Many schools, stations and care homes have stairs but no lift. When a wheelchair user has to go up or down a flight, staff now carry the chair, which hurts backs and frightens the passenger. Our customer sells mobility equipment to such buildings through dealers. It needs a battery-powered tracked stair climber on which one trained attendant takes a person, seated in their own manual wheelchair, up or down a straight flight and round to the next.

The passenger must stay put if the attendant lets go or the battery dies, and the attendant must then be able to reach a landing without help. Between jobs the machine comes apart without tools and travels in an estate car. It is used indoors and at wet entrances.

The maker is a metalworking shop building 600 a year. It can pay for moulds for small pieces but not for one as large as the machine, and it does not make belts or motors.

| Need | Target or limit |
|---|---|
| Passenger with chair | 130 kg |
| Stairs | up to 35°, risers to 180 mm, treads to 280 mm |
| Speed, 35° and 180 mm risers | at least 18 steps/min |
| Climb per charge, full load | at least 700 steps |
| Clear stair width | 900 mm |
| Landing for turning | 1700 × 1700 mm |
| Chair's back posts | 22 to 25 mm diameter, 400 to 520 mm apart |
| Attendant's pull on the handles | 400 N |
| Own mass | 55 kg |
| Largest piece when apart | 1200 × 600 × 400 mm |
| Water and touch protection | IP24 |
| Released control or lost power | holds on a 35° stair; can be moved by hand to a landing |

# The design

## What a 35° flight asks for

I allow 188 kg in all: 130 kg of passenger and chair and about 58 kg of machine. The pull along the slope is 188 × 9.81 × sin 35° = 1058 N. A 180 mm riser at 35° puts the noses 314 mm apart; with a 280 mm tread they are 333 mm apart.

The tracks must always bridge noses on both sides of the weight. I estimate the loaded centre of mass about 400 mm up and 680 mm behind the front axle. On the stair its line falls 400 × tan 35° = 280 mm further forward, near 400 mm. One more 314 mm pitch takes that to 714 mm, so I make the flat run 748 mm. On shallower stairs the line lies further back: with 180 mm risers and 280 mm treads the next nose can be at 756 mm, just past the run's end. Behind it the track rises at 37.5° to an upper idler whose axis is 188 mm up, above the 180 mm nose that it must mount.

## One motor, two tracks in step

With a motor for each track the machine could steer. But if one track slips, the other motor must carry everything, so each would need the full torque. I use one motor on a through shaft. Its three keyways are in line, so the cleats of both tracks meet a nose together. The price is that the machine cannot steer itself, and landings need wheels.

The 28-tooth pulleys have a 44.6 mm pitch radius. Lifting takes 1058 N × 0.0446 m = 47 N m. Belt teeth sliding on plastic guides add 13, and return shoes and bearings about 6: 66 N m in all. Rollers under the run would save some of the 13, but a nose could push the belt up between them.

A 500 W, 3000 rpm motor gives 1.6 N m. A 60:1 worm alone would give 1.6 × 60 × 0.4 = 38 N m, which is too little. A 17:37 spur stage brings it to 81 N m at 23 rpm. That is 107 mm/s, or 20.5 steps a minute. The worm locks itself, and a spring-applied brake backs it up.

The shaft is 25 mm C45, in a 6004 bearing in each milled front plate. The gearmotor rides on the shaft on two 6005 bearings and leans on a lug between rubber buffers, so it needs no alignment to the frame. The gear case passes 6.5 mm above the noses.

## Wheels that yield on stairs and lock on landings

A fixed wheel low enough to carry the machine would lift it at every nose. I hang a rocking pair outside each track, 100 mm wheel in front and 80 mm behind. They hang 24.5 and 14.5 mm below the cleats. Rocking about 26° one way or 22° the other clears a nose that lies on the belt's back, and the stops allow 28°.

A free rocker fails on the flat, because the centre of mass lies almost over its pivot. So the plates slide 6 mm up their bronze bushes under load, and a tooth wedges against a square stop. The machine then stands on the rear wheels, 58 mm behind the pivot, and on the tracks' front ends, which drive it on the level.

## A column that comes off

The column is an aluminium extrusion, 100 × 44 mm. A welded tube frame would need separate rails for the sliding carriage; the extrusion has its T-slot built in, and the signal cable runs inside.

Its forked foot drops over a 20 mm bar with flats 15.5 mm apart. The fork's mouth is 16.4 mm, so it passes only when the column is nearly upright. Pulled back, a locking bar is caught by two sprung hooks. Their 5° undercut makes the load draw them shut. The pedal must first be folded by hand before a foot can open them, so one careless kick does not release the passenger. Latched, the handlebar is about 940 mm above the floor. Another 12 mm of column would lift it to 950 mm, but make the piece 1210 mm long, over the 1200 mm allowed.

## Holding somebody else's wheelchair

The chair's large wheels rest on a bent 25 × 5 mm steel tube. With half the payload on each tip, 637 N × 316 mm on a modulus of 1335 mm³ gives 151 MPa in bending. With the twist from the tips' 211 mm offset it is about 174 MPa, against 355 MPa yield.

Two moulded clamps slide on a 30 × 20 × 2 mm steel crossbar and grip posts from about 350 to 590 mm apart. The crossbar moves 260 mm along the column in 20 mm steps. A 6 mm pin carries it: 1250 N over 28 mm² is 44 MPa in shear. A friction clamp alone could creep, so the lock screw only takes up play.

## Making 600 a year

Rails, brackets, latch hooks and foot plates are laser-cut, which needs no tools and suits flat shapes. Beams and cross members are sawn stock, drilled in jigs. The shroud is too large to mould by injection, so it is vacuum-formed from 5 mm ABS over one tool. That asks for draft, rounded edges and router-trimmed openings. Clamps with their hooks, grips and the control housing are small enough for moulds.

Tracks, gearmotor, battery, switches, index plunger and docking connector are bought.

## Power, cables and letting go

The 25.9 V, 18.2 Ah pack lies between the rails behind the motor. Six glands take the cables through a splash wall behind it. The column's ten-core lead ends in pads that land on sprung pins as the column latches, so there is no plug to forget.

Latch switches, charging socket, brake release, key and stop button form one loop that drops the contactor. The thumb lever's second pole feeds the gate drivers and the brake, so letting go stops the drive whatever the processor does.

Without power, the attendant lifts the brake by a lever and winds the worm with a crank kept on the rear panel. The force is 66 N m / (131 × 0.39) / 45 mm = 29 N going up.

## Assembly and service

The left side, cross members, seat and drive go together first, and the right side closes the frame. Guides, rollers and tracks follow, then front plates, brackets, tray, wheels and shroud. The column is built apart and docked last.

A track comes off sideways once the shroud and that side's front plate, wheel set and bracket are removed and the idler is slack. Changing the battery means taking off the shroud.

## Check against the brief

- **130 kg:** met by calculation for drive (66 of 81 N m), wheel support (174 MPa) and crossbar (about 130 MPa with its twist). The carriage is the thin spot: I estimate 190 MPa at a screw head. S235 would leave a margin of only 235 / 190 = 1.2, so it is bent from S355: 355 / 190 = 1.9. To be load-tested. The moulded clamps and hooks have no sum yet: their strength, with creep and damp, has to be worked out and then proved under load.
- **Stairs:** missed on shallow stairs, and to be tested with ballast. At 35° the 748 mm run is only 34 mm longer than the 714 mm needed, and that on an estimated centre of mass, so noses on both sides of the weight aren't assured; on shallower stairs the machine may rock back as a nose passes the run's end. The flat run must grow, by a length to be worked out for low risers too, from a measured centre of mass.
- **Speed:** met, 20.5 steps/min against 18.
- **Climb per charge:** met on paper. 18.2 Ah / 24.5 A is 0.74 h, about 910 steps against 700.
- **900 mm stair:** met, 788 mm over the wheel support's plugs.
- **Landing:** missed. The tracks' front corners sweep a circle of about 1.64 m round the rear wheels, and the handlebar, about 670 mm behind those wheels, comes with its ends within some 130 mm of a wall. The attendant can't stand behind it there, so the turning point and the castors must first be laid out to leave room for the attendant and the passenger's feet. About 170 N down on the handlebar lifts the tracks for the turn. The weight lies only some 60 mm ahead of the rear wheels, so the attendant must keep hold.
- **Back posts:** met, 22 to 25 mm, 350 to 590 mm apart where 400 to 520 mm is asked.
- **400 N pull:** met for strength by calculation, with 36 MPa in the column, 105 MPa in the foot pins, about 150 MPa in the locking bar, and 67 MPa in the handlebar if one hand takes it all. On the level, though, about 100 N square to the column already tips the loaded machine back. Folding castors behind the rear wheels must catch it, here and in turns, with their reach worked out for 400 N.
- **55 kg:** missed. My weight list comes to about 59 kg, 1 kg more than I allowed for the drive. The base is 47 kg of it and needs two people. Rails, beams and steel bars must lose 4 kg plus what the other changes add; their strength has to be reworked.
- **Largest piece:** missed. The base is under 1050 × 482 × 320 mm and the column is 1198 mm long to its stop button, but it is 788 mm wide over the wheel support, which is welded to its foot. The support, and the crossbar at about 745 mm, must come off by hand but never under load; the joints for that have to be worked out.
- **IP24:** missed. The controller board lies bare on a tray that is open at the front, so it needs a cover or a sealing coat, and the machine then a splash test.
- **Released control or lost power:** missed for reaching a landing without help; holding is to be tested. The worm must hold alone while the brake is lifted for winding. It shields the brake from the load, so the brake is to be tested on the motor shaft, where it must hold 47 N m / 131 = 0.36 N m. Winding by hand takes 146 turns a step, and the crank goes in at the nose, on the downhill side. On a 900 mm stair the attendant can hardly get past the 788 mm wide machine, and nobody holds the handlebar meanwhile. The crank must turn uphill, within reach of the handlebar, through a shaft from the motor's tail whose course has to be worked out.

The model below doesn't yet have the longer flat run, the castors and new turning point, the lighter frame, the controller's cover or coat, the support and crossbar that come off, or the uphill crank. Nobody may ride on it until the flat run, castors and crank are changed and tested, the carriage and clamps have passed their load tests, the worm has held 130 kg of ballast on a 35° stair with the brake lifted, and the brake has held its 0.36 N m. Weight, packed size and water protection hold up its sale too.

design.py (build123d, millimetres) builds the pieces and their assembly, and ends with product, the parts list, where each made piece names the folder of its shop programs. Its other words: bodies: what moves as one, the first standing still; joins: how the copies of a body hold; joints: a tree, each at 0 in the pose drawn; stops: copies that meet at the end of a range; couples: gears, screws, belts and cables; followers: pushed along until they touch; rolls: how it runs on the floor; springs: their two ends; cables: drawn only; order: each copy with the way it comes from, and how far; show: about six seconds of the product at work; along: threaded on before the wire is fixed; carries: the load of its use; yearly: how many are made in a year; spec: the ratings, loads, sizes and flows of such a product; drives: what moves each axis; tools: tool points with their payload. Part 1 of 5:

FILE: design.py
"""Tracked wheelchair stair climber: a crawler base with one gearmotor, and a latching column that carries the chair."""

from functools import cache
from math import acos, asin, atan2, copysign, cos, degrees, hypot, pi, radians, sin, tan

from build123d import *


SIDES = (1, -1)
ON_FLOOR = (Align.CENTER, Align.CENTER, Align.MIN)

# Base: x to the rear from the drive axle, z up from the tips of the cleats
AXLE_Z = 58
KNEE_X, ROLLER_Z = 748, 47
RAMP_ANGLE, RAMP_LENGTH = 37.5, 232.5
RETURN_AT = (655, 103)
SHOE_R, SHOE_DROP, SHOE_LEAN, SHOE_LENGTH, SHOE_TOP = 150, 18.2, 14, 140, 14  # its sole lies so far under its axle

# Track: T10 teeth inside, a cleat on every fifth
TRACK_Y, TRACK_WIDTH = 131, 45
TRACK_TEETH, TOOTH_PITCH, TOOTH_HEIGHT, TOOTH_ROOT, TOOTH_TIP = 220, 10, 2.5, 5.3, 3.5
CLEAT_EVERY, CLEAT_HEIGHT, CLEAT_ROOT, CLEAT_TIP, FIRST_CLEAT = 5, 9, 20, 11, 41
CORD_T = 0.8
PULLEY_TEETH, PULLEY_D, PULLEY_GAP = 28, 87.3, (6.6, 3.4, 3.4)  # width at the rim, at the floor, depth
PULLEY_Y, PULLEY_WIDTH = 129, 48
PITCH_R = PULLEY_TEETH * TOOTH_PITCH / 2 / pi
TOOTH_Z = AXLE_Z - PULLEY_D / 2 + TOOTH_HEIGHT  # where guides and rollers carry the track
ROLLER_D = 2 * (ROLLER_Z - TOOTH_Z)
ROLLER_Y, ROLLER_WIDTH, FLANGE_D, FLANGE_T = 127, 53, 68, 3

# Frame
RAIL_Y, RAIL_T, RAIL_R = 118, 8, 42
RAIL_OUT = RAIL_Y + RAIL_T
BEAM_W, BEAM_H, BEAM_WALL, BEAM_Z = 60, 30, 6, 40
BEAM_OUT = RAIL_OUT + BEAM_W
BEAM_SPAN, GUIDE_SPAN, RAMP_BEAM_SPAN, RAMP_GUIDE_SPAN = (47.5, 708), (32, 719), (38, 188), (29, 199)
CROSS_XS, CROSS_SIZE = (135, 365, 555), 20
NOSE_BOLT_X, RAMP_BOLTS = 80, (75, 140)
GUIDE_SCREWS, RAMP_GUIDE_SCREWS = (68, 216, 364, 512, 660), (68, 160)
GUIDE_T, GUIDE_LIP, GUIDE_WEAR = 8, 4, 2
GUIDE_LEAD = (16, 4)
BRACKET_T, BRACKET_SCREWS, BRACKET_RAMP_SCREWS = 5, (632, 654), (55, 100)
TENSION_AT, TENSION_SIZE, TENSION_SCREWS, TENSION_TRAVEL = (180, 41), (40, 26, 30), ((168, 35), (188, 35)), 6
JACK_LENGTH, JACK_THREAD = 70, 16
ROLLER_AXLE_D, ROLLER_SEAT_D = 20, 15
TRAY_SPAN, TRAY_T, TRAY_SCREW_Y = (125, 565), 2, 100
TRAY_Z, BULKHEAD_TOP = BEAM_Z - CROSS_SIZE / 2, 134
GLANDS = {"fuse": (80, 62), "contactor": (104, 62), "column": (-80, 62), "latch": (-104, 62), "charger": (-56, 86), "release": (104, 86)}
CARRY_GRIP = (26, 120)

# Front plates
PLATE_Y, PLATE_T, PLATE_R, PLATE_END, PLATE_EDGE = 179, 14, 42, 93, 3
PLATE_SCREW_X, PLATE_SCREWS = 60, 46
BLOCK_SIZE, BLOCK_SCREW_ZS = (25, 35), (64, 81)
END_FLOAT = 1  # room for a wave spring behind each end bearing
FLUTES, FLUTE_R, FLUTE_SIZE = 18, 21, (6, 3, 0.6)  # the ring of short radial grooves round the hub

# Drive: 3000 rpm through a 60:1 worm and a 17:37 spur stage gives 23 rpm, 107 mm/s or 20.5 steps a minute
WORM_RATIO, MODULE, PINION_TEETH, GEAR_TEETH, BACKLASH = 60, 2, 17, 37, 0.12
GEAR_CENTRES = MODULE * (PINION_TEETH + GEAR_TEETH) / 2
REDUCER_TILT, REDUCER_HALF, REDUCER_R, REDUCER_FRONT, WORM_CENTRES, REDUCER_NECK = 4, 42, 42, 37, 40, 64
REDUCER_BOLT_R, REDUCER_BOLTS, REDUCER_PILOT, OUTPUT_D, OUTPUT_HALF = 35, (90, 0, -90), 36, 18, 46
MOTOR_D, MOTOR_LENGTH, BRAKE_LENGTH, SENSOR_LENGTH = 80, 135, 40, 14
CRANK_REACH, CRANK_KEY, CRANK_HOLE = 88, 6, 12  # the worm's front end, for winding by hand
CRANK_D, CRANK_SHANK, CRANK_THROW, CRANK_GRIP = 7, 50, 45, (14, 32)  # the crank that goes with the machine
YOKE_X, YOKE_ARM, YOKE_SWING = 9, 50, 8  # the brake's hand release: behind the motor, its lever and its swing
CASE_T, CASE_FLOOR, CASE_R, CASE_ROOM, PINION_ROOM, COVER_T = 43, 14, 42.5, 40, 21, 2
LUG_T, LUG_HOLE, BUFFER, BUFFER_SEATED = 12, 15, (12, 28, 6), 5.2
GEAR_Y, GEAR_FACE, GEAR_HUB, GEAR_LENGTH, GEAR_BOSS_D = 55, 22, 3, 48, 38
SHAFT_D, SHAFT_BODY_D, SHAFT_END_D, SLIP = 25, 28, 20, 0.02
KEY, PULLEY_KEY, PINION_KEY = (8, 7, 45), (8, 7, 40), (6, 6, 56)  # DIN 6885 A; 95, 55 and 55 MPa on their flanks at the peak torque
KEY_SEAT, PINION_KEY_SEAT, PINION_KEY_Y = 4, 3.5, 8
KEYS = [(k * (PULLEY_Y + PULLEY_WIDTH / 2), PULLEY_KEY) for k in SIDES] + [(GEAR_Y + GEAR_LENGTH / 2, KEY)]
WASHER_D, WASHER_T = 20, 3.5

# Bogies, about their pivot
BOGIE_X, BOGIE_Z = 683, 44
BOGIE_Y, BOGIE_T, BOGIE_GAP = 195, 3, 36
BOGIE_RIM = 14  # under the wheel axles: the plates pass 2.5 above the stair noses, which lie on the back of the track
FRONT_WHEEL, REAR_WHEEL = (-72, -18.5), (58, -18.5)
FRONT_WHEEL_D, REAR_WHEEL_D, WHEEL_WIDTH, HUB_WIDTH, TREAD = 100, 80, 32, 30, 9
BASE_TILT = degrees(asin((FRONT_WHEEL_D / 2 - FRONT_WHEEL[1] - BOGIE_Z) / BOGIE_X))  # the front wheels lift the rear
BOGIE_AXLE_D, BOGIE_PIN_D, BOGIE_SPIGOT_D = 18, 16, 22
# Off the floor a bogie hangs on its bush, as it is drawn, and rocks over the stair noses. On a landing the weight pushes it up its slots,
# and a tooth of its inner plate wedges against the stop: the machine then stands on the rear wheels and on the tracks' front ends
BOGIE_SWING, BOGIE_FLOAT, BOGIE_FLATS, BOGIE_PLAY = 28, 6, 20, 0.3
BOGIE_LOCK, BOGIE_WEDGE = 5, 12  # locked, its rear wheel is so far down, 1.6 degrees more than a level floor asks; the greased tooth's lean
BOGIE_STOP_R, BOGIE_STOP_SIZE, BOGIE_STOP_LENGTH, BOGIE_STOP_PLAY = 31, 10, 13, 0.7

# Column seat and latch
PIVOT, PIVOT_D, PIVOT_FLATS = (651, 172), 20, 15.5
CONE_DS, CONE_LENGTH, CONE_PLAY = (40, 23), 6, 0.4
CHEEK_Y, CHEEK_T = 34, 6
TIE_BARS, TIE_D = ((710, 70), (838, 137)), 25  # their screws' heads lie inside the tracks' loops, 7 mm from the teeth
LATCH_AT, LATCH_SWING, LATCH_ROD_R, LATCH_ROD_D = (773, 118), 15, 30, 12
LATCH_SHAFT_D, LATCH_SPIGOT_D = 15, 12
HOOK_PLAY, HOOK_REACH, HOOK_UNDERCUT = 0.7, 5, 5  # the undercut, in degrees, lets the bar's pull draw the hooks shut
STOP_BAR, STOP_BAR_D = (-34, -46), 20  # as seen from the column when it is swung forward
HOOK_Y, HOOK_T = 58, 6
SPRING_ANCHOR, SPRING_Y, SPRING_GROOVE = (842, 112), 18, (10.6, 3)
SWITCH_REACH, SWITCH_PITCH = 15, 22
PEDAL_AT, PEDAL_LEAN, PEDAL_SIZE, PEDAL_T, PEDAL_SCREWS = (806, 226), 16, (24, 62), 3, 40
PEDAL_ROD_X, PEDAL_ROD_D, PEDAL_FOLD, PEDAL_PLAY = 15, 10, 90, 0.7  # it folds back about its lower rod
CATCH_ANGLE, CATCH_REACH, CATCH_EDGES, CATCH_PLAY, CATCH_D = -62, 41, (-6, 8), 0.5, 12  # the pedal's tails and the pins that they stand on
PEDAL_STOP_R, PEDAL_STOP_D, PEDAL_STOP_HOLE = 34, 6, 5.98

# Column: x along it from the pivot, z toward the passenger
COLUMN_ANGLE, COLUMN_RELEASE, COLUMN_SWING = 44.5, 43.5, 50  # it lifts out when plumb, and rests just past that
COLUMN_SPAN, COLUMN_HALF, COLUMN_BACK, COLUMN_EDGE, COLUMN_CROWN, COLUMN_WALL = (40, 1090), 50, -22, 14, 22, 3
SLOT_MOUTH, SLOT_WIDTH, SLOT_LIP, SLOT_DEPTH = 14, 26, 4, 6
CORD_GRIP_T, COLUMN_LEAD_AT, COLUMN_LEAD_D = 6, (20, 9), 6
SCREW_RIB = (11, 9)
CONTACT_X, CONTACT_PADS, CONTACT_BLOCK, CONTACT_GAP, CONTACT_SCREWS = 80, (24, 72, 9), (24, 60, 18), 3.7, 12
CONTACT_SEAL = (24, 52, 6, 5)  # length, width, rim and thickness; the latched column squeezes it by a quarter
FOOT_Y, FOOT_T, FOOT_PINS, FOOT_PIN_D = 69, 5, (60, 194), 15
FOOT_PLAY, FOOT_SPRING = 1, (15.5, 21.5)  # the pins alone place the column: this is left over its crown, and for a wave spring at each sleeve
FOOT_FRONT_Z = COLUMN_CROWN + FOOT_PLAY
FOOT_FRONT_SPAN, FOOT_NOTCH, FOOT_SLOT_X, FOOT_SLOT = (-20, 105), 8, 23, (18, 5)
FOOT_MOUTH, FOOT_FLARE = 16.4, (9, 6)
TAIL_END, TAIL_Z = -44, STOP_BAR[1] + STOP_BAR_D / 2
LOCK_BAR, LOCK_BAR_D = (90, -85), 16
SUPPORT_X, SUPPORT_D, SUPPORT_WALL, SUPPORT_R = 85, 25, 5, 50
SUPPORT_KNEE, SUPPORT_FOOT, SUPPORT_END, SUPPORT_DROP, SUPPORT_SCREW_Y = 152, 252, 390, 211, 32
SUPPORT_Z = FOOT_FRONT_Z + FOOT_T + SUPPORT_D / 2

# Carriage and crossbar
CARRIAGE_SPAN, CARRIAGE_HALF, CARRIAGE_DEPTH, CARRIAGE_T = (657, 749), 47, 45, 5
CARRIAGE_TAB, CARRIAGE_SCREWS = (639, 30), (649, 687)  # end and width of the tab that takes the lower screw; the chair pulls that end off the column
CARRIAGE_TRAVEL = (-160, 100)
SLIDER_SPAN, LOCK_X, LOCK_Z = (CARRIAGE_TAB[0], 750), 670, -56
INDEX_X, INDEX_PITCH, INDEX_D, INDEX_THREAD, INDEX_STROKE = 739, 20, 6, 10, 6  # the pin carries the chair, the lock screw takes up its play
BAR_AT, BAR_LEAN, BAR_SWEEP, BAR_SIZE, BAR_WALL = (712, -47), 11, 10.5, (30, 20), 2
BAR_KNEE, BAR_ARM, BAR_BEND_R = 62, 312, 100

# Clamps: x outward along the crossbar from the body's inner end, y along the chair's post, z toward the chair
CLAMP_AT, CLAMP_TRAVEL = 106, (-58, 67)
CLAMP_STOP_D, CLAMP_STOP_HOLE = 4, 3.98
CLAMP_LENGTH, TOWER_X, TOWER_TOP, CLAMP_FRONT, CLAMP_REAR, CLAMP_HALF, CLAMP_WALL = 125, 52, 66, -51, 29.5, 14.5, 2.8
STEM_X, STEM_Y, STEM_SIZE, STEM_END, HOOK_TRAVEL = 108, -33, (22, 27), 20, 20
LOCK_KNOB_AT, KEEL, CLAMP_HEEL = (20, 8.6), 22.5, 22
LINING_T, JAW_PAD_X, JAW_PAD, LINER_ARC, LINER_WIDTH = 2, 75, (38, 26), (20, 160), 24
DRAFT, SQUEEZE = 0.6, 0.08  # of mouldings; of the plugs, whose ribs are drawn as a plain shank

# Headrest, handlebar and control head
REST_X, REST_SIZE, REST_HOLLOW, REST_TRAVEL = 1031, (80, 190, 94), 30, (-92, 0)
STRIP_START, STRIP_YS, STRIP_TOP, STRIP_LIP = 896, (7, 38), 25, 2.5
REST_PLATE_T, REST_PLATE_LENGTH = 3, 70
HANDLE_AT, HANDLE_D, HANDLE_HALF = (1060, -33), 22, 202
GRIP_LENGTH, GRIP_BORE, GRIP_FLANGE_R, GRIP_SCREW = 120, 21.4, 17.5, 6  # its set screw lies so far from its end
SADDLE_WIDTH, SADDLE_SCREW_X, SADDLE_SCREW_Y = 90, 1037, 30
HEAD_SPAN, HEAD_WALL, HEAD_SCREW_X, HEAD_SCREW_Z = (1075, 1124), 2.5, 1082, 7  # the stop button's top is 1198 from the foot's tails
STOP_AT, BACK_PLATE_X, BACK_PLATE = (-30, 0), 1106, (90, 26, 2)
KEY_SWITCH_Y, KEY_HOLE, THUMB_LEAD_HOLE = -9, 12.2, 4  # both on the back plate's middle line
HEAD_BOARD_AT, HEAD_BOARD_SIZE, HEAD_BOARD_SCREWS = (23, -5), (44, 28), ((-18, 0), (18, 0))
BUTTON_HEIGHT, BUTTON_GAP, BUTTON_WINDOW = 9.5, 0.4, 14  # the keys' stems end so far under the foil, clear of it whatever their scatter
FOIL_SIZE, FOIL_KEY = (38, 32, 0.8), (7, 0.5)  # a soft mat with a raised pad over each key; pressed home, it adds 0.6 N to the key's 1.6
HEAD_BUTTONS, HEAD_LAMPS = ((-8.5, -6.5), (8.5, -6.5)), ((-10.5, 9), (-3.5, 9), (3.5, 9), (10.5, 9))
HEAD_TERMINALS = {"column": (0, 1.5), "stop": (-17.3, 9), "key": (-16, -9), "thumb": (16, -9)}

# Electrics in the base
BATTERY_X, BATTERY_SIZE = 460, (169, 140, 80)
STRAP_WIDTH, STRAP_T, STRAP_FOOT, BATTERY_PAD = 50, 1.5, 26, (44, 120, 5)
STRAP_HEIGHT = BATTERY_SIZE[2] + 3.4  # the pad is squeezed by a third
BOARD_AT, BOARD_SIZE, BOARD_T, BOARD_SCREWS, BOARD_LIFT = (250, -80), (196, 72), 1.6, ((-93, 25, 93), 31), 8
SINK_AT, SINK_SIZE, SINK_T, PAD_T = (-44, -2), (84, 30), 4.5, 2  # the board squeezes the pad by a quarter
TERMINALS = {"U": (-72, -27), "V": (-44, -27), "W": (-16, -27), "plus": (12, -27), "minus": (12, -9),
             "brake": (32, 24), "hall": (55, 28), "contactor": (76, 28), "column": (44, -30), "latch": (63, -30), "slope": (76, -30)}
BATTERY_STUDS, CONTACTOR_STUDS, FUSE_STUDS, CONTROL_FUSE_STUDS, STUD_D, STUD_HEIGHT = (-70, 45), (-14, 14), (-15, 15), (-10, 10), 6, 8
HARNESS_Z, HARNESS_Y, HARNESS_PITCH = TIE_BARS[0][1] + TIE_D / 2 + 4, 80, 7  # it lies on the front tie bar
CONTACTOR_AT, FUSE_AT, CONTROL_FUSE_AT = (250, 82), (322, 82), (331, 10)
PANEL_SPAN, PANEL_Z, PANEL_T = (160, 196), 58, 2
PANEL_X, MAIN_SWITCH_Y, CHARGE_Y = 178, 17, -17
RELEASE_Y, RELEASE_SIZE, RELEASE_SCREWS, RELEASE_SLOT = 75, (34, 16, 16), (12, 5), (14, 4.5)  # the lever that lifts the brake
RELEASE_T, RELEASE_HANDLE = 3, 32
RELEASE_PIVOT, RELEASE_ARM, RELEASE_SWING = 5, 8, 50  # its pivot lies so far under the panel's face
CLIP_AT, CLIP_SIZE, CLIP_SCREWS = (186, -64), (11, 22, 6), 12  # holds the crank

# Standard parts
CAP_HEADS = {3: 5.5, 4: 7, 5: 8.5, 6: 10, 8: 13}
BUTTON_HEADS = {3: 5.7, 4: 7.6, 5: 9.5, 6: 10.5, 8: 14}
SUNK_HEAD = 2.24
CLEAR = {3: 3.4, 4: 4.5, 5: 5.5, 6: 6.6, 8: 9}
BEARINGS = {6000: (10, 26, 8, 15.1), 6002: (15, 32, 9, 20.4), 6004: (20, 42, 12, 27), 6005: (25, 47, 12, 32)}
BEARING_PRESS, BEARING_SLIDE = 0.015, 0.01  # outer rings in N7 seats; floating ones in H7
CLINCH_HOLE, STANDOFF_HOLE = 6.4, 4.2
LARGE_WASHER, PIN_WASHER, SMALL_WASHER, WAVE_WASHER = (9, 28, 3), (8.4, 18, 1.5), (5.3, 10, 1), (10.5, 20, 0.5)

# Shroud
SHROUD_SHEET, SHROUD_WALL = 5, 2.9  # before and after forming
SHROUD_Y, SHROUD_HEM, SHROUD_DRAFT, SHROUD_BLEND = 198.5, 21, 1.5, 8
CREASE_Z, DECK_Z, DECK_Y = 116, 141, 167
KINK_X, HORN_ANGLE, HORN_BEVEL = 655, 22, 18  # the bevel narrows toward the horn's end, to pass over the cleats
SHOULDER_Y, SHOULDER_SPAN, SHOULDER_R, SHOULDER_LEAN = 183, (-5, 420), 36, 18  # the front of the deck stands out of the bevel, on a ledge
FRONT_X, FRONT_CORNER = -17, 20
NOSE_Y, NOSE_X, NOSE_HEM = 125, -54, 41
NOSE_TOP, NOSE_BROW, NOSE_CHIN = (-6, DECK_Z), (-41, 111), (NOSE_X + 2, 72)
SLOT_X, SLOT_SIZE = -16, (7, 62)
GAUGE_AT, GAUGE_SIZE, GAUGE_LAMPS = (-6, 121), (30, 76, 8), 8  # the middle of its top, which is parallel to the tracks' run; its lamp bar stands so high
GAUGE_BLOCK_X = 4
RIDGE_START, HUMP_START, HUMP_Z = 125, 535, 186
TOE_SPAN, TOE_Y, TOE_R, TOE_HEIGHT, TOE_LEAN = (118, 200), 86, 42, 2.5, 55  # the low round step at which the ridge begins
WELL_X, WELL_Y, WELL_FLARE, WELL_DEPTH, RIM_R = 590, 79, 4.5, 44, 6.5
SHROUD_SCREWS, SHROUD_SPACER_D = (115, 515), 20
WINDOW_Z, WINDOW_XS, HEM_R, HORN_HEM, HORN_END_R = 123, (-7, 6), 8, 18, 34
STAY_AT, STAY_SIZE, STAY_FOOT = (846, 161), (40, 8), 152
TRIM_R = 9.5  # the router's inside corners at the front

# ---------------------------------------------------------------- frames

def about_y(x, z, angle):
    """A frame at (x, z) whose x rises by the angle."""
    return Pos(x, 0, z) * Rot(0, -angle, 0)


BASE = about_y(0, AXLE_Z, BASE_TILT) * Pos(0, 0, -AXLE_Z)
RAMP = about_y(KNEE_X, ROLLER_Z, RAMP_ANGLE) * Pos(0, 0, -ROLLER_Z)
REDUCER = about_y(GEAR_CENTRES, AXLE_Z, -REDUCER_TILT)
SHOE = about_y(*RETURN_AT, SHOE_LEAN)
BOGIE = about_y(BOGIE_X, BOGIE_Z, -BASE_TILT)
BOGIE_STOP = about_y(BOGIE_X, BOGIE_Z + BOGIE_STOP_R, -BASE_TILT - BOGIE_LOCK - BOGIE_WEDGE)
PEDAL = about_y(*PEDAL_AT, PEDAL_LEAN)
CATCH = PEDAL * about_y(PEDAL_ROD_X, -PEDAL_SCREWS / 2, CATCH_ANGLE)
COLUMN = about_y(*PIVOT, COLUMN_ANGLE)
UPRIGHT, SWUNG = (about_y(*PIVOT, COLUMN_ANGLE + swing) for swing in (COLUMN_RELEASE, COLUMN_SWING))
BAR = about_y(*BAR_AT, -BAR_LEAN)


def flat(frame, x, z):
    """Where a frame's point (x, z) lies in the side view."""
    p = (frame * Pos(x, 0, z)).position
    return p.X, p.Z


def on_facet(low, high, z):
    """A frame on a facet of the nose, at this height; its z points outward."""
    share = (z - low[1]) / (high[1] - low[1])
    return about_y(*(a + share * (b - a) for a, b in zip(low, high)), degrees(atan2(high[1] - low[1], high[0] - low[0])))


def across(x, y, z, side=1):
    """A place on one side whose z points outward."""
    return Pos(x, side * y, z) * Rot(-90 * side, 0, 0)


def inward(x, y, z, side=1):
    return across(x, y, z, side) * Rot(180, 0, 0)


def standing(y, t, side=1):
    """The place of a plate drawn in the side view, from y to y + t on that side."""
    return Pos(0, y + t if side > 0 else -y, 0) * Rot(90, 0, 0)


def arm(side):
    """Along an arm of the crossbar, from its bend."""
    return BAR * Pos(0, side * BAR_KNEE, 0) * Rot(0, 0, 90 * side) * Rot(0, -BAR_SWEEP, 0)


def clamp(side, x=0, y=0, z=0):
    return arm(side) * Pos(CLAMP_AT + x, -side * y, z)


UNDER = Rot(180, 0, 0)
ALONG_X = Rot(0, 90, 0)
IDLER_AT = flat(RAMP, RAMP_LENGTH, ROLLER_Z)
ROLLER_AXLES = ((KNEE_X, ROLLER_Z), IDLER_AT, RETURN_AT)
LOCK_BAR_AT = flat(COLUMN, *LOCK_BAR)
LATCH_ROD_AT = (LATCH_AT[0], LATCH_AT[1] - LATCH_ROD_R)
STOP_BAR_AT = flat(SWUNG, *STOP_BAR)
SWITCHES = {"hook switch": (-1, about_y(LATCH_ROD_AT[0] + LATCH_ROD_D / 2 + SWITCH_REACH, LATCH_ROD_AT[1], 0)),  # hooks shut
            "bar switch": (1, about_y(LOCK_BAR_AT[0], LOCK_BAR_AT[1] - LOCK_BAR_D / 2 - SWITCH_REACH, -90)),  # locking bar home
            "pedal switch": (-1, PEDAL * about_y(PEDAL_T / 2, -PEDAL_SIZE[1] / 2 - SWITCH_REACH, -90))}  # pedal up
SWITCH_HOLES = [flat(frame, 0, k * SWITCH_PITCH / 2) for _, frame in SWITCHES.values() for k in SIDES]
PEDAL_HOLES = [flat(PEDAL, PEDAL_ROD_X, k * PEDAL_SCREWS / 2) for k in SIDES]
CATCH_AT = flat(CATCH, CATCH_REACH + CATCH_PLAY + CATCH_D / 2, 0)
PEDAL_STOP_AT = flat(CATCH * Rot(0, PEDAL_FOLD, 0), PEDAL_STOP_R, CATCH_EDGES[0] - PEDAL_STOP_D / 2)
CONTACT = COLUMN * Pos(CONTACT_X, 0, COLUMN_BACK - CONTACT_PADS[2] - CONTACT_GAP)
CONTACT_HOLES = [flat(CONTACT, k * CONTACT_SCREWS / 2, -CONTACT_BLOCK[2] / 2) for k in SIDES]
CRANK_Z = AXLE_Z + WORM_CENTRES / cos(radians(REDUCER_TILT)) + (GEAR_CENTRES - NOSE_BROW[0]) * tan(radians(REDUCER_TILT))  # on the worm's axis
CRANK_FACET = on_facet(NOSE_CHIN, NOSE_BROW, CRANK_Z)
CASE_OUT = REDUCER_HALF + CASE_T
CASE_SCREWS = [flat(REDUCER, REDUCER_BOLT_R * cos(radians(a)), REDUCER_BOLT_R * sin(radians(a))) for a in REDUCER_BOLTS]
TRACK_MID = TRACK_Y + TRACK_WIDTH / 2
BOGIE_OUT = BOGIE_Y + 2 * BOGIE_T + BOGIE_GAP
WHEEL_MID = BOGIE_Y + BOGIE_T + BOGIE_GAP / 2


# ---------------------------------------------------------------- sketching aids

def turned(profile):
    """A body of revolution about z from its (radius, z) corners."""
    with BuildPart() as body:
        with BuildSketch(Plane.XZ):
            Polygon(*profile, align=None)
        revolve(axis=Axis.Z)
    return body.part


def ring_profile(bore, d, length, edge=0.3):
    """A spacer with a lead-in at z = 0."""
    r, R = bore / 2, d / 2
    return [(r + edge, 0), (R - edge, 0), (R, edge), (R, length), (r, length), (r, edge)]


def rounded(corners):
    """A face from (x, y, radius) corners."""
    with BuildSketch() as outline:
        Polygon(*[c[:2] for c in corners], align=None)
        for x, y, r in corners:
            if r:
                fillet(outline.vertices().sort_by_distance((x, y, 0))[0], r)
    face = outline.sketch.face()
    return face if face.normal_at().Z > 0 else -face


def tangents(circles):
    """The straights of a band anticlockwise round (x, y, radius) circles; it passes outside a negative radius."""
    runs = []
    for (x0, y0, r0), (x1, y1, r1) in zip(circles, circles[1:] + circles[:1]):
        heading = atan2(y1 - y0, x1 - x0) - asin((r1 - r0) / hypot(x1 - x0, y1 - y0))
        out = Vector(sin(heading), -cos(heading))
        runs.append((Vector(x0, y0) + out * r0, Vector(x1, y1) + out * r1))
    return runs


def band_edges(circles):
    runs, edges = tangents(circles), []
    for (a, b), (c, _) in zip(runs, runs[1:] + runs[:1]):
        edges += [Edge.make_line(a, b), Edge.make_tangent_arc(b, (b - a).normalized(), c)]
    return edges


def band(circles):
    return Face(Wire(band_edges(circles)))


def holes(points, d):
    """Round faces at the points, to add to a sketch or cut from it."""
    return [Pos(*p) * Face(Wire.make_circle(d / 2)) for p in points]


def bore(at, along, d, depth):
    """A drilled hole from a point, to cut away."""
    return Solid.make_cylinder(d / 2, depth, Plane(at, z_dir=along))


def sunk(at, along, size, depth, under=0):
    """A countersunk clearance hole for an ISO 10642 screw whose head lies so far under the face, to cut away."""
    head, r = size * SUNK_HEAD / 2 + under, CLEAR[size] / 2
    return Plane(at, z_dir=along).location * turned([(0, -1), (head, -1), (head, 0), (r, head - r), (r, depth), (0, depth)])


def involute(module, teeth, backlash):
    """A spur wheel of 20 degrees with a tooth on +x."""
    pitch = module * teeth / 2
    base, root, tip = pitch * cos(radians(20)), pitch - 1.25 * module, pitch + module
    unroll = lambda r: tan(acos(min(base / r, 1))) - acos(min(base / r, 1))
    half = lambda r: (pi * module / 2 - backlash) / 2 / pitch + unroll(pitch) - unroll(r)
    polar = lambda r, a: Vector(r * cos(a), r * sin(a))
    radii = [root + (tip - root) * k / 5 for k in range(6)]
    edges = []
    for k in range(teeth):
        a, step = 2 * pi * k / teeth, 2 * pi / teeth
        edges += [Edge.make_spline([polar(r, a - half(r)) for r in radii]),
                  Edge.make_three_point_arc(polar(tip, a - half(tip)), polar(tip, a), polar(tip, a + half(tip))),
                  Edge.make_spline([polar(r, a + half(r)) for r in radii[::-1]]),
                  Edge.make_three_point_arc(polar(root, a + half(root)), polar(root, a + step / 2), polar(root, a + step - half(root)))]
    return Face(Wire(edges))


def bearing_seat(number, floating=False):
    """Diameter and depth of the bore for a bearing's outer ring."""
    _, d, width, _ = BEARINGS[number]
    return d + BEARING_SLIDE if floating else d - BEARING_PRESS, width


def keyway_to(d, key, seat):
    """How far from the axis a hub's keyway reaches."""
    return d / 2 + key[1] - seat + 0.3


def keyed_bore(d, key, seat):
    with BuildSketch() as hole:
        Circle(d / 2)
        Rectangle(keyway_to(d, key, seat), key[0], align=(Align.MIN, Align.CENTER))
    return hole.sketch


def channel(half, depth, t, r):
    """The section of a bent U: outside half width and depth, its web's outside on y = 0."""
    return rounded([(-half, depth, 0), (-half, 0, r + t), (half, 0, r + t), (half, depth, 0), (half - t, depth, 0), (half - t, t, r), (t - half, t, r), (t - half, depth, 0)])


# ---------------------------------------------------------------- tracks

def track_circles(grow=0):
    """The track's pitch line, or a line so much further out."""
    rise = AXLE_Z - PITCH_R
    return [(0, AXLE_Z, PITCH_R + grow), (KNEE_X, ROLLER_Z, ROLLER_Z - rise + grow), (*IDLER_AT, ROLLER_Z - rise + grow), (*flat(SHOE, 0, SHOE_R - SHOE_DROP), -SHOE_R - rise + grow)]


def track_stations():
    """A frame on the pitch line at each tooth, x along the track and y inward."""
    edges, stations = band_edges(track_circles()), []
    pitch = sum(e.length for e in edges) / TRACK_TEETH
    for k in range(TRACK_TEETH):
        run = (FIRST_CLEAT + k * pitch) % (pitch * TRACK_TEETH)
        for edge in edges:
            if run <= edge.length:
                way = edge % (run / edge.length)
                stations.append(Location(edge @ (run / edge.length), degrees(atan2(way.Y, way.X))))
                break
            run -= edge.length
    return stations


def make_track_facing():  # the cords and the nylon-faced teeth that slide in the guides, drawn as one layer
    inner = PITCH_R - PULLEY_D / 2
    with BuildPart() as teeth:
        with BuildSketch():
            add(band(track_circles(CORD_T / 2)))
            add(band(track_circles(-inner)), mode=Mode.SUBTRACT)
            with Locations(*track_stations()):
                Polygon((-TOOTH_ROOT / 2, 0), (TOOTH_ROOT / 2, 0), (TOOTH_ROOT / 2, inner), (TOOTH_TIP / 2, inner + TOOTH_HEIGHT),
                        (-TOOTH_TIP / 2, inner + TOOTH_HEIGHT), (-TOOTH_ROOT / 2, inner), align=None)
        extrude(amount=TRACK_WIDTH)
    return teeth.part


def make_track():  # the belt's rubber back with its cleats
    rise = AXLE_Z - PITCH_R
    back = CLEAT_HEIGHT - rise
    with BuildPart() as track:
        with BuildSketch():
            add(band(track_circles(-back)))
            add(band(track_circles(CORD_T / 2)), mode=Mode.SUBTRACT)
            with Locations(*track_stations()[::CLEAT_EVERY]):
                Polygon((-CLEAT_TIP / 2, -rise), (CLEAT_TIP / 2, -rise), (CLEAT_ROOT / 2, back + 2), (-CLEAT_ROOT / 2, back + 2), align=None)
        extrude(amount=TRACK_WIDTH)
    return track.part


def make_track_roller():  # at the knee and as the upper idler: two seats for 6002 bearings, with a shoulder between them
    seat, width = bearing_seat(6002)
    r, flange, s, w, deep = ROLLER_D / 2, FLANGE_D / 2, seat / 2, ROLLER_WIDTH, FLANGE_T + width
    return turned([(flange, 0), (flange, FLANGE_T), (r, FLANGE_T), (r, w - FLANGE_T), (flange, w - FLANGE_T), (flange, w),
                   (s + 0.5, w), (s, w - 0.5), (s, w - deep), (s - 3.5, w - deep), (s - 3.5, deep), (s, deep), (s, 0.5), (s + 0.5, 0)])


SHOE_WIDTH, SHOE_BORE = ROLLER_WIDTH - 2 * FLANGE_T, ROLLER_SEAT_D + 0.5


def shoe_outline():
    with BuildSketch() as outline:
        with Locations((0, SHOE_R - SHOE_DROP)):
            Circle(SHOE_R)
        with Locations((0, SHOE_TOP)):
            Rectangle(SHOE_LENGTH, SHOE_R, align=(Align.CENTER, Align.MAX), mode=Mode.INTERSECT)
        fillet(outline.vertices(), 6)
    return outline.sketch.face()


def make_return_shoe():  # holds the slack run down; its sole lies on two or three cleats at a time, so the track's path keeps its length
    with BuildPart() as shoe:
        extrude(shoe_outline(), SHOE_WIDTH)
        Cylinder(SHOE_BORE / 2, SHOE_WIDTH, align=ON_FLOOR, mode=Mode.SUBTRACT)
    return shoe.part


ROLLER_BEARING_YS = (ROLLER_Y + FLANGE_T, ROLLER_Y + ROLLER_WIDTH - FLANGE_T - BEARINGS[6002][2])
ROLLER_CAP_Y = ROLLER_Y + ROLLER_WIDTH - FLANGE_T
ROLLER_AXLE_END = ROLLER_CAP_Y - 0.5
END_THREAD = 16


def stepped_axle(d, half, end_d, end, thread):
    """A bar with a journal and a tapped hole at each end; z = 0 is its middle."""
    one = [(0, end - END_THREAD), (thread / 2, end - END_THREAD), (thread / 2, end), (end_d / 2 - 0.6, end), (end_d / 2, end - 0.6)]
    one += [(end_d / 2, half), (d / 2 - 0.5, half), (d / 2, half - 0.5)] if end_d < d else []
    return [(r, -z) for r, z in one] + one[::-1]


ROLLER_AXLE = (ROLLER_AXLE_D, RAIL_Y, ROLLER_SEAT_D - SLIP, ROLLER_AXLE_END, 6)


def make_roller_axle():
    return turned(stepped_axle(*ROLLER_AXLE))


ROLLER_SPACER = (ROLLER_SEAT_D + 0.2, 20, ROLLER_BEARING_YS[0] - RAIL_OUT)
ROLLER_SLEEVE = (ROLLER_SEAT_D + 0.2, 20, ROLLER_BEARING_YS[1] - ROLLER_BEARING_YS[0] - BEARINGS[6002][2])


def make_roller_spacer():
    return turned(ring_profile(*ROLLER_SPACER))


def make_roller_sleeve():
    return turned(ring_profile(*ROLLER_SLEEVE))


def cap_profile(size, t):
    head, r = size * SUNK_HEAD / 2, CLEAR[size] / 2
    return [(r, 0), (WASHER_D / 2, 0), (WASHER_D / 2, t - 0.5), (WASHER_D / 2 - 0.5, t), (head, t), (r, t - head + r)]


ROLLER_CAP = (6, BEAM_OUT - ROLLER_CAP_Y)


def make_roller_cap():
    return turned(cap_profile(*ROLLER_CAP))


def make_end_washer():
    return turned(cap_profile(5, WASHER_T))


# ---------------------------------------------------------------- frame

def rail_holes():
    """Diameter and places; the tapped holes are apart."""
    return {36: [(0, AXLE_Z)], ROLLER_SEAT_D + 0.2: [(KNEE_X, ROLLER_Z), RETURN_AT], BOGIE_AXLE_D + 0.2: [(BOGIE_X, BOGIE_Z)],
            CLEAR[8]: [(x, BEAM_Z) for x in CROSS_XS] + [(PLATE_SCREW_X, z) for z in BLOCK_SCREW_ZS] + list(TIE_BARS)}


def rail_taps():
    return {8: [(NOSE_BOLT_X, BEAM_Z)] + [flat(RAMP, x, BEAM_Z) for x in RAMP_BOLTS], 6: [flat(RAMP, *p) for p in TENSION_SCREWS], 5: [STAY_AT]}


def make_side_rail():
    with BuildPart() as rail:
        with BuildSketch():
            add(band([(0, AXLE_Z, RAIL_R), (KNEE_X, ROLLER_Z, ROLLER_Z - AXLE_Z + RAIL_R), (*flat(RAMP, RAMP_LENGTH + 3, ROLLER_Z), 24), (550, AXLE_Z + RAIL_R + 80, -80)]))
            for d, points in [*rail_holes().items(), *rail_taps().items()]:
                add(holes(points, d), mode=Mode.SUBTRACT)
            with Locations(IDLER_AT):
                SlotCenterToCenter(2 * TENSION_TRAVEL, ROLLER_SEAT_D + 0.3, rotation=RAMP_ANGLE, mode=Mode.SUBTRACT)
        extrude(amount=RAIL_T)
    return rail.part


def beam_holes(bolts, guides, outer_taps, downs=SIDES):
    """(point, way, diameter, depth, tapped) of a beam along x; its outer wall is +y, and on the left side it lies turned over."""
    w, h, deep = BEAM_W / 2, BEAM_H / 2, BEAM_WALL + 0.5
    found = [((x, w, 0), (0, -1, 0), 15, deep, False) for x in bolts] + [((x, -w, 0), (0, 1, 0), CLEAR[8], deep, False) for x in bolts]
    found += [((x, TRACK_MID - RAIL_OUT - w, k * h), (0, 0, -k), 5, deep, True) for x in guides for k in downs]
    return found + [((x, w, 0), (0, -1, 0), size, deep, True) for x, size in outer_taps]


def beam(span, places):
    with BuildPart() as tube:
        with BuildSketch(Plane.YZ.offset(span[0])):
            Rectangle(BEAM_W, BEAM_H)
            Rectangle(BEAM_W - 2 * BEAM_WALL, BEAM_H - 2 * BEAM_WALL, mode=Mode.SUBTRACT)
        extrude(amount=span[1] - span[0])
        add([bore(*hole[:4]) for hole in places], mode=Mode.SUBTRACT)
    return tube.part


def track_beam_holes(side):
    w, deep, taps = BEAM_W / 2, BEAM_WALL + 0.5, [(x, 5) for x in SHROUD_SCREWS] + [(x, 6) for x in BRACKET_SCREWS]
    return beam_holes((NOSE_BOLT_X, *CROSS_XS), GUIDE_SCREWS, taps, [-side]) + [
        ((PLATE_SCREW_X, w, side * (AXLE_Z - PLATE_SCREWS / 2 - BEAM_Z)), (0, -1, 0), 6, deep, True),
        ((BOGIE_X, w, side * (BOGIE_Z - BEAM_Z)), (0, -1, 0), BOGIE_AXLE_D + 0.5, BEAM_W, False),
        ((BOGIE_X, 0, -side * BEAM_H / 2), (0, 0, side), 5, deep, True)]


def ramp_beam_holes():
    return beam_holes(RAMP_BOLTS, RAMP_GUIDE_SCREWS, [(x, 6) for x in BRACKET_RAMP_SCREWS])


def make_right_track_beam():
    return beam(BEAM_SPAN, track_beam_holes(1))


def make_left_track_beam():
    return beam(BEAM_SPAN, track_beam_holes(-1))


def make_ramp_beam():
    return beam(RAMP_BEAM_SPAN, ramp_beam_holes())


GUIDE_WIDTH, GUIDE_GROOVE = TRACK_WIDTH + 5, TRACK_WIDTH + 1


def guide(span, screws):
    """The teeth run up a ramp at either end and slide in its groove; z = 0 lies on the beam and z points to the floor."""
    (start, end), high, tip = span, GUIDE_T + GUIDE_LIP, GUIDE_T - GUIDE_LEAD[1]
    ramp = (high - tip) * GUIDE_LEAD[0] / GUIDE_LEAD[1]
    with BuildPart() as strip:
        with BuildSketch(Plane.XZ):
            Polygon((start, 0), (end, 0), (end, tip), (end - ramp, high), (start + ramp, high), (start, tip), align=None)
        extrude(amount=GUIDE_WIDTH / 2, both=True)
        with Locations((span[0], 0, GUIDE_T)):
            Box(span[1] - span[0], GUIDE_GROOVE, GUIDE_LIP, align=(Align.MIN, Align.CENTER, Align.MIN), mode=Mode.SUBTRACT)
        add([sunk((x, 0, GUIDE_T), (0, 0, -1), 5, GUIDE_T, GUIDE_WEAR) for x in screws], mode=Mode.SUBTRACT)
    return strip.part


def make_track_guide():
    return guide(GUIDE_SPAN, GUIDE_SCREWS)


def make_ramp_guide():
    return guide(RAMP_GUIDE_SPAN, RAMP_GUIDE_SCREWS)


LUG_Y, LUG_Z = REDUCER_HALF + CASE_T / 2, BEAM_Z + CROSS_SIZE / 2 + BUFFER_SEATED


def cross_member_holes():
    half = CROSS_SIZE / 2
    return ([((0, k * RAIL_Y, 0), (0, -k, 0), 8, END_THREAD, True) for k in SIDES]
            + [((0, y, -half), (0, 0, 1), 5, 10, True) for y in (-TRAY_SCREW_Y + 12, 0, TRAY_SCREW_Y - 12)]
            + [((0, LUG_Y, half), (0, 0, -1), 8, CROSS_SIZE + 3, True)])


TRAY_SCREWS = [(x, hole[0][1]) for x in CROSS_XS for hole in cross_member_holes() if hole[2] == 5]


def make_cross_member():
    with BuildPart() as member:
        Box(CROSS_SIZE, 2 * RAIL_Y, CROSS_SIZE)
        add([bore(*hole[:4]) for hole in cross_member_holes()], mode=Mode.SUBTRACT)
    return member.part


BLOCK_Z = BEAM_Z + (BEAM_H + BLOCK_SIZE[1]) / 2


def front_block_holes():
    """It stands on the beam; its y points down."""
    return ([((0, BLOCK_Z - z, 0), (0, 0, 1), 8, END_THREAD, True) for z in BLOCK_SCREW_ZS]
            + [((0, BLOCK_Z - AXLE_Z - PLATE_SCREWS / 2, BEAM_W), (0, 0, -1), 6, 14, True)])


def make_front_block():
    with BuildPart() as block:
        Box(*BLOCK_SIZE, BEAM_W, align=ON_FLOOR)
        add([bore(*hole[:4]) for hole in front_block_holes()], mode=Mode.SUBTRACT)
    return block.part


PLATE_REBATE = BEAM_OUT - PLATE_Y


def front_plate_outline():
    with BuildSketch() as outline:
        Circle(PLATE_R)
        add(rounded([(0, -PLATE_R, 0), (PLATE_END, -PLATE_R, 8), (PLATE_END, PLATE_R, 8), (0, PLATE_R, 0)]))
    return outline.sketch.face()


def make_front_plate():
    seat, width = bearing_seat(6004, floating=True)
    with BuildPart() as plate:
        extrude(front_plate_outline(), PLATE_T)
        fillet(plate.edges().group_by(Axis.Z)[-1], PLATE_EDGE)
        Cylinder(seat / 2, width, align=ON_FLOOR, mode=Mode.SUBTRACT)  # 6004 bearing
        Cone(seat / 2 + 0.5, seat / 2, 0.5, align=ON_FLOOR, mode=Mode.SUBTRACT)
        with Locations((BEAM_SPAN[0], 0, 0)):  # the rebate's shoulder passes the track's pull straight into the beam's end
            Box(PLATE_END, 3 * PLATE_R, PLATE_REBATE, align=(Align.MIN, Align.CENTER, Align.MIN), mode=Mode.SUBTRACT)
        add([sunk((PLATE_SCREW_X, k * PLATE_SCREWS / 2, PLATE_T), (0, 0, -1), 6, PLATE_T) for k in SIDES], mode=Mode.SUBTRACT)
        with BuildSketch(Plane.XY.offset(PLATE_T)):
            with PolarLocations(FLUTE_R, FLUTES):
                SlotOverall(*FLUTE_SIZE[:2])
        extrude(amount=-FLUTE_SIZE[2], mode=Mode.SUBTRACT)
    return plate.part


def tensioner_holes():
    (long, wide, _), (x0, z0) = TENSION_SIZE, TENSION_AT
    return ([((-long / 2, 0, ROLLER_Z - z0), (1, 0, 0), CLEAR[6], long - JACK_THREAD, False), ((long / 2, 0, ROLLER_Z - z0), (-1, 0, 0), 6, JACK_THREAD + 0.5, True)]
            + [((x - x0, -wide / 2, z - z0), (0, 1, 0), CLEAR[6], wide, False) for x, z in TENSION_SCREWS])


def make_tensioner():
    with BuildPart() as block:
        Box(*TENSION_SIZE)
        add([bore(*hole[:4]) for hole in tensioner_holes()], mode=Mode.SUBTRACT)
    return block.part


BOARD_HOLES = [(x, k * BOARD_SCREWS[1]) for x in BOARD_SCREWS[0] for k in SIDES]
STRAP_SCREWS = [(BATTERY_X + i * 13, j * (BATTERY_SIZE[1] / 2 + STRAP_FOOT - 9)) for i in SIDES for j in SIDES]
UNIT_SCREWS = [(x, y + k * 14) for x, y in (CONTACTOR_AT, FUSE_AT, CONTROL_FUSE_AT) for k in SIDES]
SINK_SCREWS = [(BOARD_AT[0] + SINK_AT[0] + k * 30, BOARD_AT[1] + SINK_AT[1]) for k in SIDES]


BULKHEAD_X = TRAY_SPAN[1] + 2 * TRAY_T


def make_tray():  # its turned-up end keeps splashes from the well off the battery and holds the cable glands
    t, high = TRAY_T, BULKHEAD_TOP - TRAY_Z + TRAY_T
    with BuildPart() as tray:
        with BuildSketch(Plane.XZ):
            add(rounded([(TRAY_SPAN[0], 0, 0), (BULKHEAD_X, 0, 2 * t), (BULKHEAD_X, high, 0), (BULKHEAD_X - t, high, 0), (BULKHEAD_X - t, t, t), (TRAY_SPAN[0], t, 0)]))
        extrude(amount=RAIL_Y - 0.5, both=True)
        fillet(tray.edges().filter_by(Axis.X).group_by(Axis.Z)[-1] + tray.edges().filter_by(Axis.Z).group_by(Axis.X)[0], 5)
        with BuildSketch():
            add(holes(TRAY_SCREWS, CLEAR[5]) + holes(STRAP_SCREWS, CLINCH_HOLE) + holes(UNIT_SCREWS + SINK_SCREWS, CLEAR[4])
                + holes([(BOARD_AT[0] + x, BOARD_AT[1] + y) for x, y in BOARD_HOLES], STANDOFF_HOLE))
        extrude(amount=t, mode=Mode.SUBTRACT)
        add([bore((BULKHEAD_X, y, z - TRAY_Z + t), (-1, 0, 0), 12.3, t) for y, z in GLANDS.values()], mode=Mode.SUBTRACT)
    return tray.part


def make_battery_strap():
    half, high, t, r = BATTERY_SIZE[1] / 2 + 1.5, STRAP_HEIGHT, STRAP_T, STRAP_T
    end = BATTERY_SIZE[1] / 2 + STRAP_FOOT
    one = [(half, high, r), (half, 0, r + t), (end, 0, 0), (end, t, 0), (half + t, t, r), (half + t, high + t, r + t)]
    with BuildPart() as strap:
        with BuildSketch(Plane.YZ):
            add(rounded(one + [(-x, y, k) for x, y, k in one[::-1]]))
        extrude(amount=STRAP_WIDTH / 2, both=True)
        add([bore((x - BATTERY_X, y, 0), (0, 0, 1), CLEAR[5], t) for x, y in STRAP_SCREWS], mode=Mode.SUBTRACT)
    return strap.part


def make_battery_pad():
    with BuildPart() as pad:
        Box(*BATTERY_PAD, align=ON_FLOOR)
    return pad.part


PANEL_HALF = RAIL_Y - TENSION_SIZE[1]
RELEASE_HOLES = [(PANEL_X + k * RELEASE_SCREWS[0], RELEASE_Y - k * RELEASE_SCREWS[1]) for k in SIDES]
CLIP_HOLES = [(CLIP_AT[0], CLIP_AT[1] + k * CLIP_SCREWS / 2) for k in SIDES]

def make_panel():  # holds the main switch, the charging socket, the brake's release lever and the crank
    with BuildPart() as panel:
        with BuildSketch(Plane.YZ.offset(PANEL_SPAN[0])):
            add(Rot(0, 0, 180) * channel(PANEL_HALF, PANEL_Z - TENSION_AT[1] + TENSION_SIZE[2] / 2, PANEL_T, PANEL_T))
        extrude(amount=PANEL_SPAN[1] - PANEL_SPAN[0])
        add([bore((x, -RAIL_Y, z - PANEL_Z), (0, 1, 0), CLEAR[6], 2 * RAIL_Y) for x, z in TENSION_SCREWS], mode=Mode.SUBTRACT)
        with BuildSketch():
            add(holes([(PANEL_X, MAIN_SWITCH_Y), (PANEL_X, CHARGE_Y)], 22.3) + holes(RELEASE_HOLES + CLIP_HOLES, CLEAR[3]))
            with Locations((PANEL_X, RELEASE_Y)):
                SlotOverall(*RELEASE_SLOT)
        extrude(amount=-PANEL_T, mode=Mode.SUBTRACT)
    return panel.part


def heat_sink_holes():
    return [((x - BOARD_AT[0] - SINK_AT[0], 0, 0), (0, 0, 1), 4, SINK_T, True) for x, _ in SINK_SCREWS]


def make_heat_block():  # takes the transistors' heat down to the tray
    with BuildPart() as block:
        Box(*SINK_SIZE, SINK_T, align=ON_FLOOR)
        add([bore(*hole[:4]) for hole in heat_sink_holes()], mode=Mode.SUBTRACT)
    return block.part


def make_thermal_pad():
    with BuildPart() as pad:
        Box(*SINK_SIZE, PAD_T, align=ON_FLOOR)
    return pad.part


def board(size, screws, d):
    with BuildPart() as pcb:
        with BuildSketch():
            Rectangle(*size)
            add(holes(screws, d), mode=Mode.SUBTRACT)
        extrude(amount=BOARD_T)
    return pcb.part


def make_controller_board():
    return board(BOARD_SIZE, BOARD_HOLES, 3.2)


# ---------------------------------------------------------------- drive

# The shaft runs in the two front plates alone; the gearmotor rides on it, on two bearings, and leans on a lug between rubber buffers.
END_BEARING_Y = PLATE_Y - END_FLOAT
SHAFT_SHOULDER, SHAFT_HALF = PULLEY_Y + PULLEY_WIDTH, END_BEARING_Y + BEARINGS[6004][2] - 0.5
CASE_BEARING_Y = GEAR_Y - BEARINGS[6005][2]


def drive_shaft_profile():
    end, seat, body = SHAFT_END_D / 2, (SHAFT_D - SLIP) / 2, SHAFT_BODY_D / 2
    one = [(body, CASE_BEARING_Y), (SHAFT_D / 2, CASE_BEARING_Y), (SHAFT_D / 2, GEAR_Y), (seat, GEAR_Y), (seat, SHAFT_SHOULDER - 0.6), (seat - 0.6, SHAFT_SHOULDER),
           (end, SHAFT_SHOULDER), (end, SHAFT_HALF - 0.8), (end - 0.8, SHAFT_HALF), (0, SHAFT_HALF)]
    return [(r, -z) for r, z in one[::-1]] + one


def key_outline(key):
    with BuildSketch() as outline:
        SlotOverall(key[2], key[0], rotation=90)
    return outline.sketch


def make_drive_shaft():  # its three keyways are in line, so the cleats of both tracks are too
    with BuildPart() as shaft:
        add(turned(drive_shaft_profile()))
        for y, key in KEYS:
            extrude(Plane.YZ.offset(SHAFT_D / 2 - KEY_SEAT) * Pos(0, y) * key_outline(key), key[1], mode=Mode.SUBTRACT)
    return shaft.part


def pulley_section():
    """Toothed bar for T10 belts, with a tooth on +x."""
    mouth, floor, depth = PULLEY_GAP
    with BuildSketch() as section:
        Circle(PULLEY_D / 2)
        with PolarLocations(PULLEY_D / 2, PULLEY_TEETH, 180 / PULLEY_TEETH):
            Polygon((0, -mouth / 2), (0, mouth / 2), (-depth, floor / 2), (-depth, -floor / 2), align=None, mode=Mode.SUBTRACT)
        with PolarLocations(27, 6, 30):
            Circle(8.5, mode=Mode.SUBTRACT)
    return section.sketch.face()


def make_drive_pulley():
    with BuildPart() as pulley:
        with BuildSketch():
            add(pulley_section())
            add(keyed_bore(SHAFT_D, KEY, KEY_SEAT), mode=Mode.SUBTRACT)
        extrude(amount=PULLEY_WIDTH)
    return pulley.part


GEAR_HUB_D = 31  # it bears on the inner ring alone


def make_gear():
    with BuildPart() as gear:
        with BuildSketch(Plane.XY.offset(GEAR_HUB)):
            add(involute(MODULE, GEAR_TEETH, BACKLASH))
        extrude(amount=GEAR_FACE)
        Cylinder(GEAR_HUB_D / 2, GEAR_HUB, align=ON_FLOOR)
        with Locations((0, 0, GEAR_HUB)):
            Cylinder(GEAR_BOSS_D / 2, GEAR_LENGTH - GEAR_HUB, align=ON_FLOOR)
        extrude(keyed_bore(SHAFT_D, KEY, KEY_SEAT), GEAR_LENGTH, mode=Mode.SUBTRACT)
    return gear.part


PINION_SPAN, PINION_END, PINION_NECK_D = (GEAR_Y + GEAR_HUB - 1, GEAR_Y + GEAR_HUB + GEAR_FACE), 0.5 - OUTPUT_HALF, 26


def pinion_shank():
    """From its tapped end to the teeth; the neck bears on the reducer's hollow shaft."""
    r, neck = (OUTPUT_D - SLIP) / 2, PINION_NECK_D / 2
    return [(r - 0.8, PINION_END), (r, PINION_END + 0.8), (r, OUTPUT_HALF), (neck, OUTPUT_HALF), (neck, PINION_SPAN[0])]


def make_pinion():
    with BuildPart() as pinion:
        add(turned([(0, PINION_END + END_THREAD), (4, PINION_END + END_THREAD), (4, PINION_END), *pinion_shank(), (0, PINION_SPAN[0])]))
        with BuildSketch(Plane.XY.offset(PINION_SPAN[0])):
            add(involute(MODULE, PINION_TEETH, BACKLASH))
        extrude(amount=PINION_SPAN[1] - PINION_SPAN[0])
        extrude(Plane.YZ.offset(OUTPUT_D / 2 - PINION_KEY_SEAT) * Pos(0, PINION_KEY_Y) * key_outline(PINION_KEY), PINION_KEY[1], mode=Mode.SUBTRACT)
    return pinion.part


SLEEVE_Y = GEAR_Y + GEAR_LENGTH
DRIVE_SLEEVE, LONG_SLEEVE = ((SHAFT_D + 0.5, 32, PULLEY_Y - y) for y in (SLEEVE_Y, GEAR_Y))
TORQUE_SLEEVE = (8.5, BUFFER[0], LUG_T + 2 * BUFFER_SEATED)


def make_drive_sleeve():
    return turned(ring_profile(*DRIVE_SLEEVE))


def make_long_sleeve():
    return turned(ring_profile(*LONG_SLEEVE))


def make_torque_sleeve():  # sets the squeeze of the buffers
    return turned(ring_profile(*TORQUE_SLEEVE))


CASE_CIRCLES = [(0, AXLE_Z, CASE_R), (GEAR_CENTRES, AXLE_Z, REDUCER_R)]


def gear_case_outline():
    root, end, top = CROSS_XS[0] - BUFFER[1] / 2 - 3, CROSS_XS[0] + BUFFER[1] / 2, LUG_Z + LUG_T
    return band([*CASE_CIRCLES, (root, LUG_Z - 10, -10), (end, LUG_Z + 3, 3), (end, top - 3, 3), (root, top + 10, -10), CASE_CIRCLES[1]])


def gear_room():
    return band([(0, AXLE_Z, CASE_ROOM), (GEAR_CENTRES, AXLE_Z, PINION_ROOM)])


def gear_case_holes():
    return [((CROSS_XS[0], LUG_Z + LUG_T, CASE_T / 2), (0, -1, 0), LUG_HOLE, LUG_T, False)]


def make_gear_case():  # z = 0 is its open face; it carries the reducer and the bearing that locates it on the shaft
    seat, width = bearing_seat(6005)
    with BuildPart() as case:
        extrude(gear_case_outline(), CASE_T)
        extrude(gear_room(), CASE_T - CASE_FLOOR, mode=Mode.SUBTRACT)
        add([bore((0, AXLE_Z, 0), (0, 0, 1), seat, CASE_OUT - CASE_BEARING_Y), bore((0, AXLE_Z, 0), (0, 0, 1), round(seat) - 7, CASE_T),
             bore((GEAR_CENTRES, AXLE_Z, 0), (0, 0, 1), REDUCER_PILOT, CASE_T)], mode=Mode.SUBTRACT)
        add([bore((*p, 0), (0, 0, 1), CLEAR[6], CASE_T) for p in CASE_SCREWS] + [bore(*hole[:4]) for hole in gear_case_holes()], mode=Mode.SUBTRACT)
    return case.part


def make_gear_cover():
    with BuildPart() as cover:
        with BuildSketch():
            add(band(CASE_CIRCLES))
            add(holes([(0, AXLE_Z)], GEAR_BOSS_D + 1) + holes(CASE_SCREWS, CLEAR[6]), mode=Mode.SUBTRACT)
        extrude(amount=COVER_T)
    return cover.part


def bearing_plate_outline():
    return band([(0, AXLE_Z, BEARINGS[6005][1] / 2 + 7.5), CASE_CIRCLES[1]])


def make_bearing_plate():  # on the reducer's other face; its 6005 bearing floats
    with BuildPart() as plate:
        with BuildSketch():
            add(bearing_plate_outline())
            add(holes([(0, AXLE_Z)], bearing_seat(6005, floating=True)[0]) + holes([(GEAR_CENTRES, AXLE_Z)], REDUCER_PILOT) + holes(CASE_SCREWS, CLEAR[6]), mode=Mode.SUBTRACT)
        extrude(amount=CASE_FLOOR)
    return plate.part


# ---------------------------------------------------------------- bogies

def on_stop(swing, rise, x, z):
    """Where a point of the stop lies in a plate that has swung its rear wheel down and risen on its bush."""
    return flat((BOGIE * Rot(0, swing, 0) * Pos(0, 0, rise)).inverse() * BOGIE_STOP, x, z)


def stop_recess():
    """The stop's way in the inner plate: an ear at each end, a land behind the tooth, and room to rise in front of it."""
    h, far = BOGIE_STOP_SIZE / 2, 1.5 * BOGIE_STOP_SIZE
    land = hypot(*on_stop(0, 0, h, -h)) - BOGIE_STOP_PLAY
    front, tooth, rear = ([on_stop(swing, rise, x, z) for z in (-far, far)] for swing, rise, x in ((BOGIE_SWING, 0, -h), (BOGIE_LOCK, BOGIE_FLOAT, h), (-BOGIE_SWING, 0, h)))
    with BuildSketch() as recess:
        for a, b, rise in ((tooth, front, BOGIE_FLOAT), (rear, tooth, 0)):
            add(rounded([(*p, 0) for p in a + b[::-1]]) - holes([(0, -rise)], 2 * land))
    return recess.sketch


def bush_slot():
    """The bush lies at its upper end while the bogie hangs, and at its lower end under load."""
    with BuildSketch() as slot:
        with Locations((0, -BOGIE_FLOAT / 2)):
            SlotCenterToCenter(BOGIE_FLOAT, BOGIE_SPIGOT_D, rotation=90)
            Rectangle(BOGIE_FLATS + BOGIE_PLAY, 2 * BOGIE_SPIGOT_D, mode=Mode.INTERSECT)
    return slot.sketch


def bogie_plate(toothed):
    (front, z), rear = FRONT_WHEEL, REAR_WHEEL[0]
    with BuildPart() as plate:
        with BuildSketch():
            add(band([(front - 2, z, BOGIE_RIM), (rear + 4, z, BOGIE_RIM), (2, -42, 73), (-6, -54, 85)]))
            add(holes([FRONT_WHEEL, REAR_WHEEL], CLEAR[6]) + [bush_slot()], mode=Mode.SUBTRACT)
            add([rounded([(x - 17, -19, 3), (x + 17, -19, 3), (x, 10, 3)]) for x in (-30, 33)], mode=Mode.SUBTRACT)
            if toothed:
                add(stop_recess(), mode=Mode.SUBTRACT)
        extrude(amount=BOGIE_T)
    return plate.part
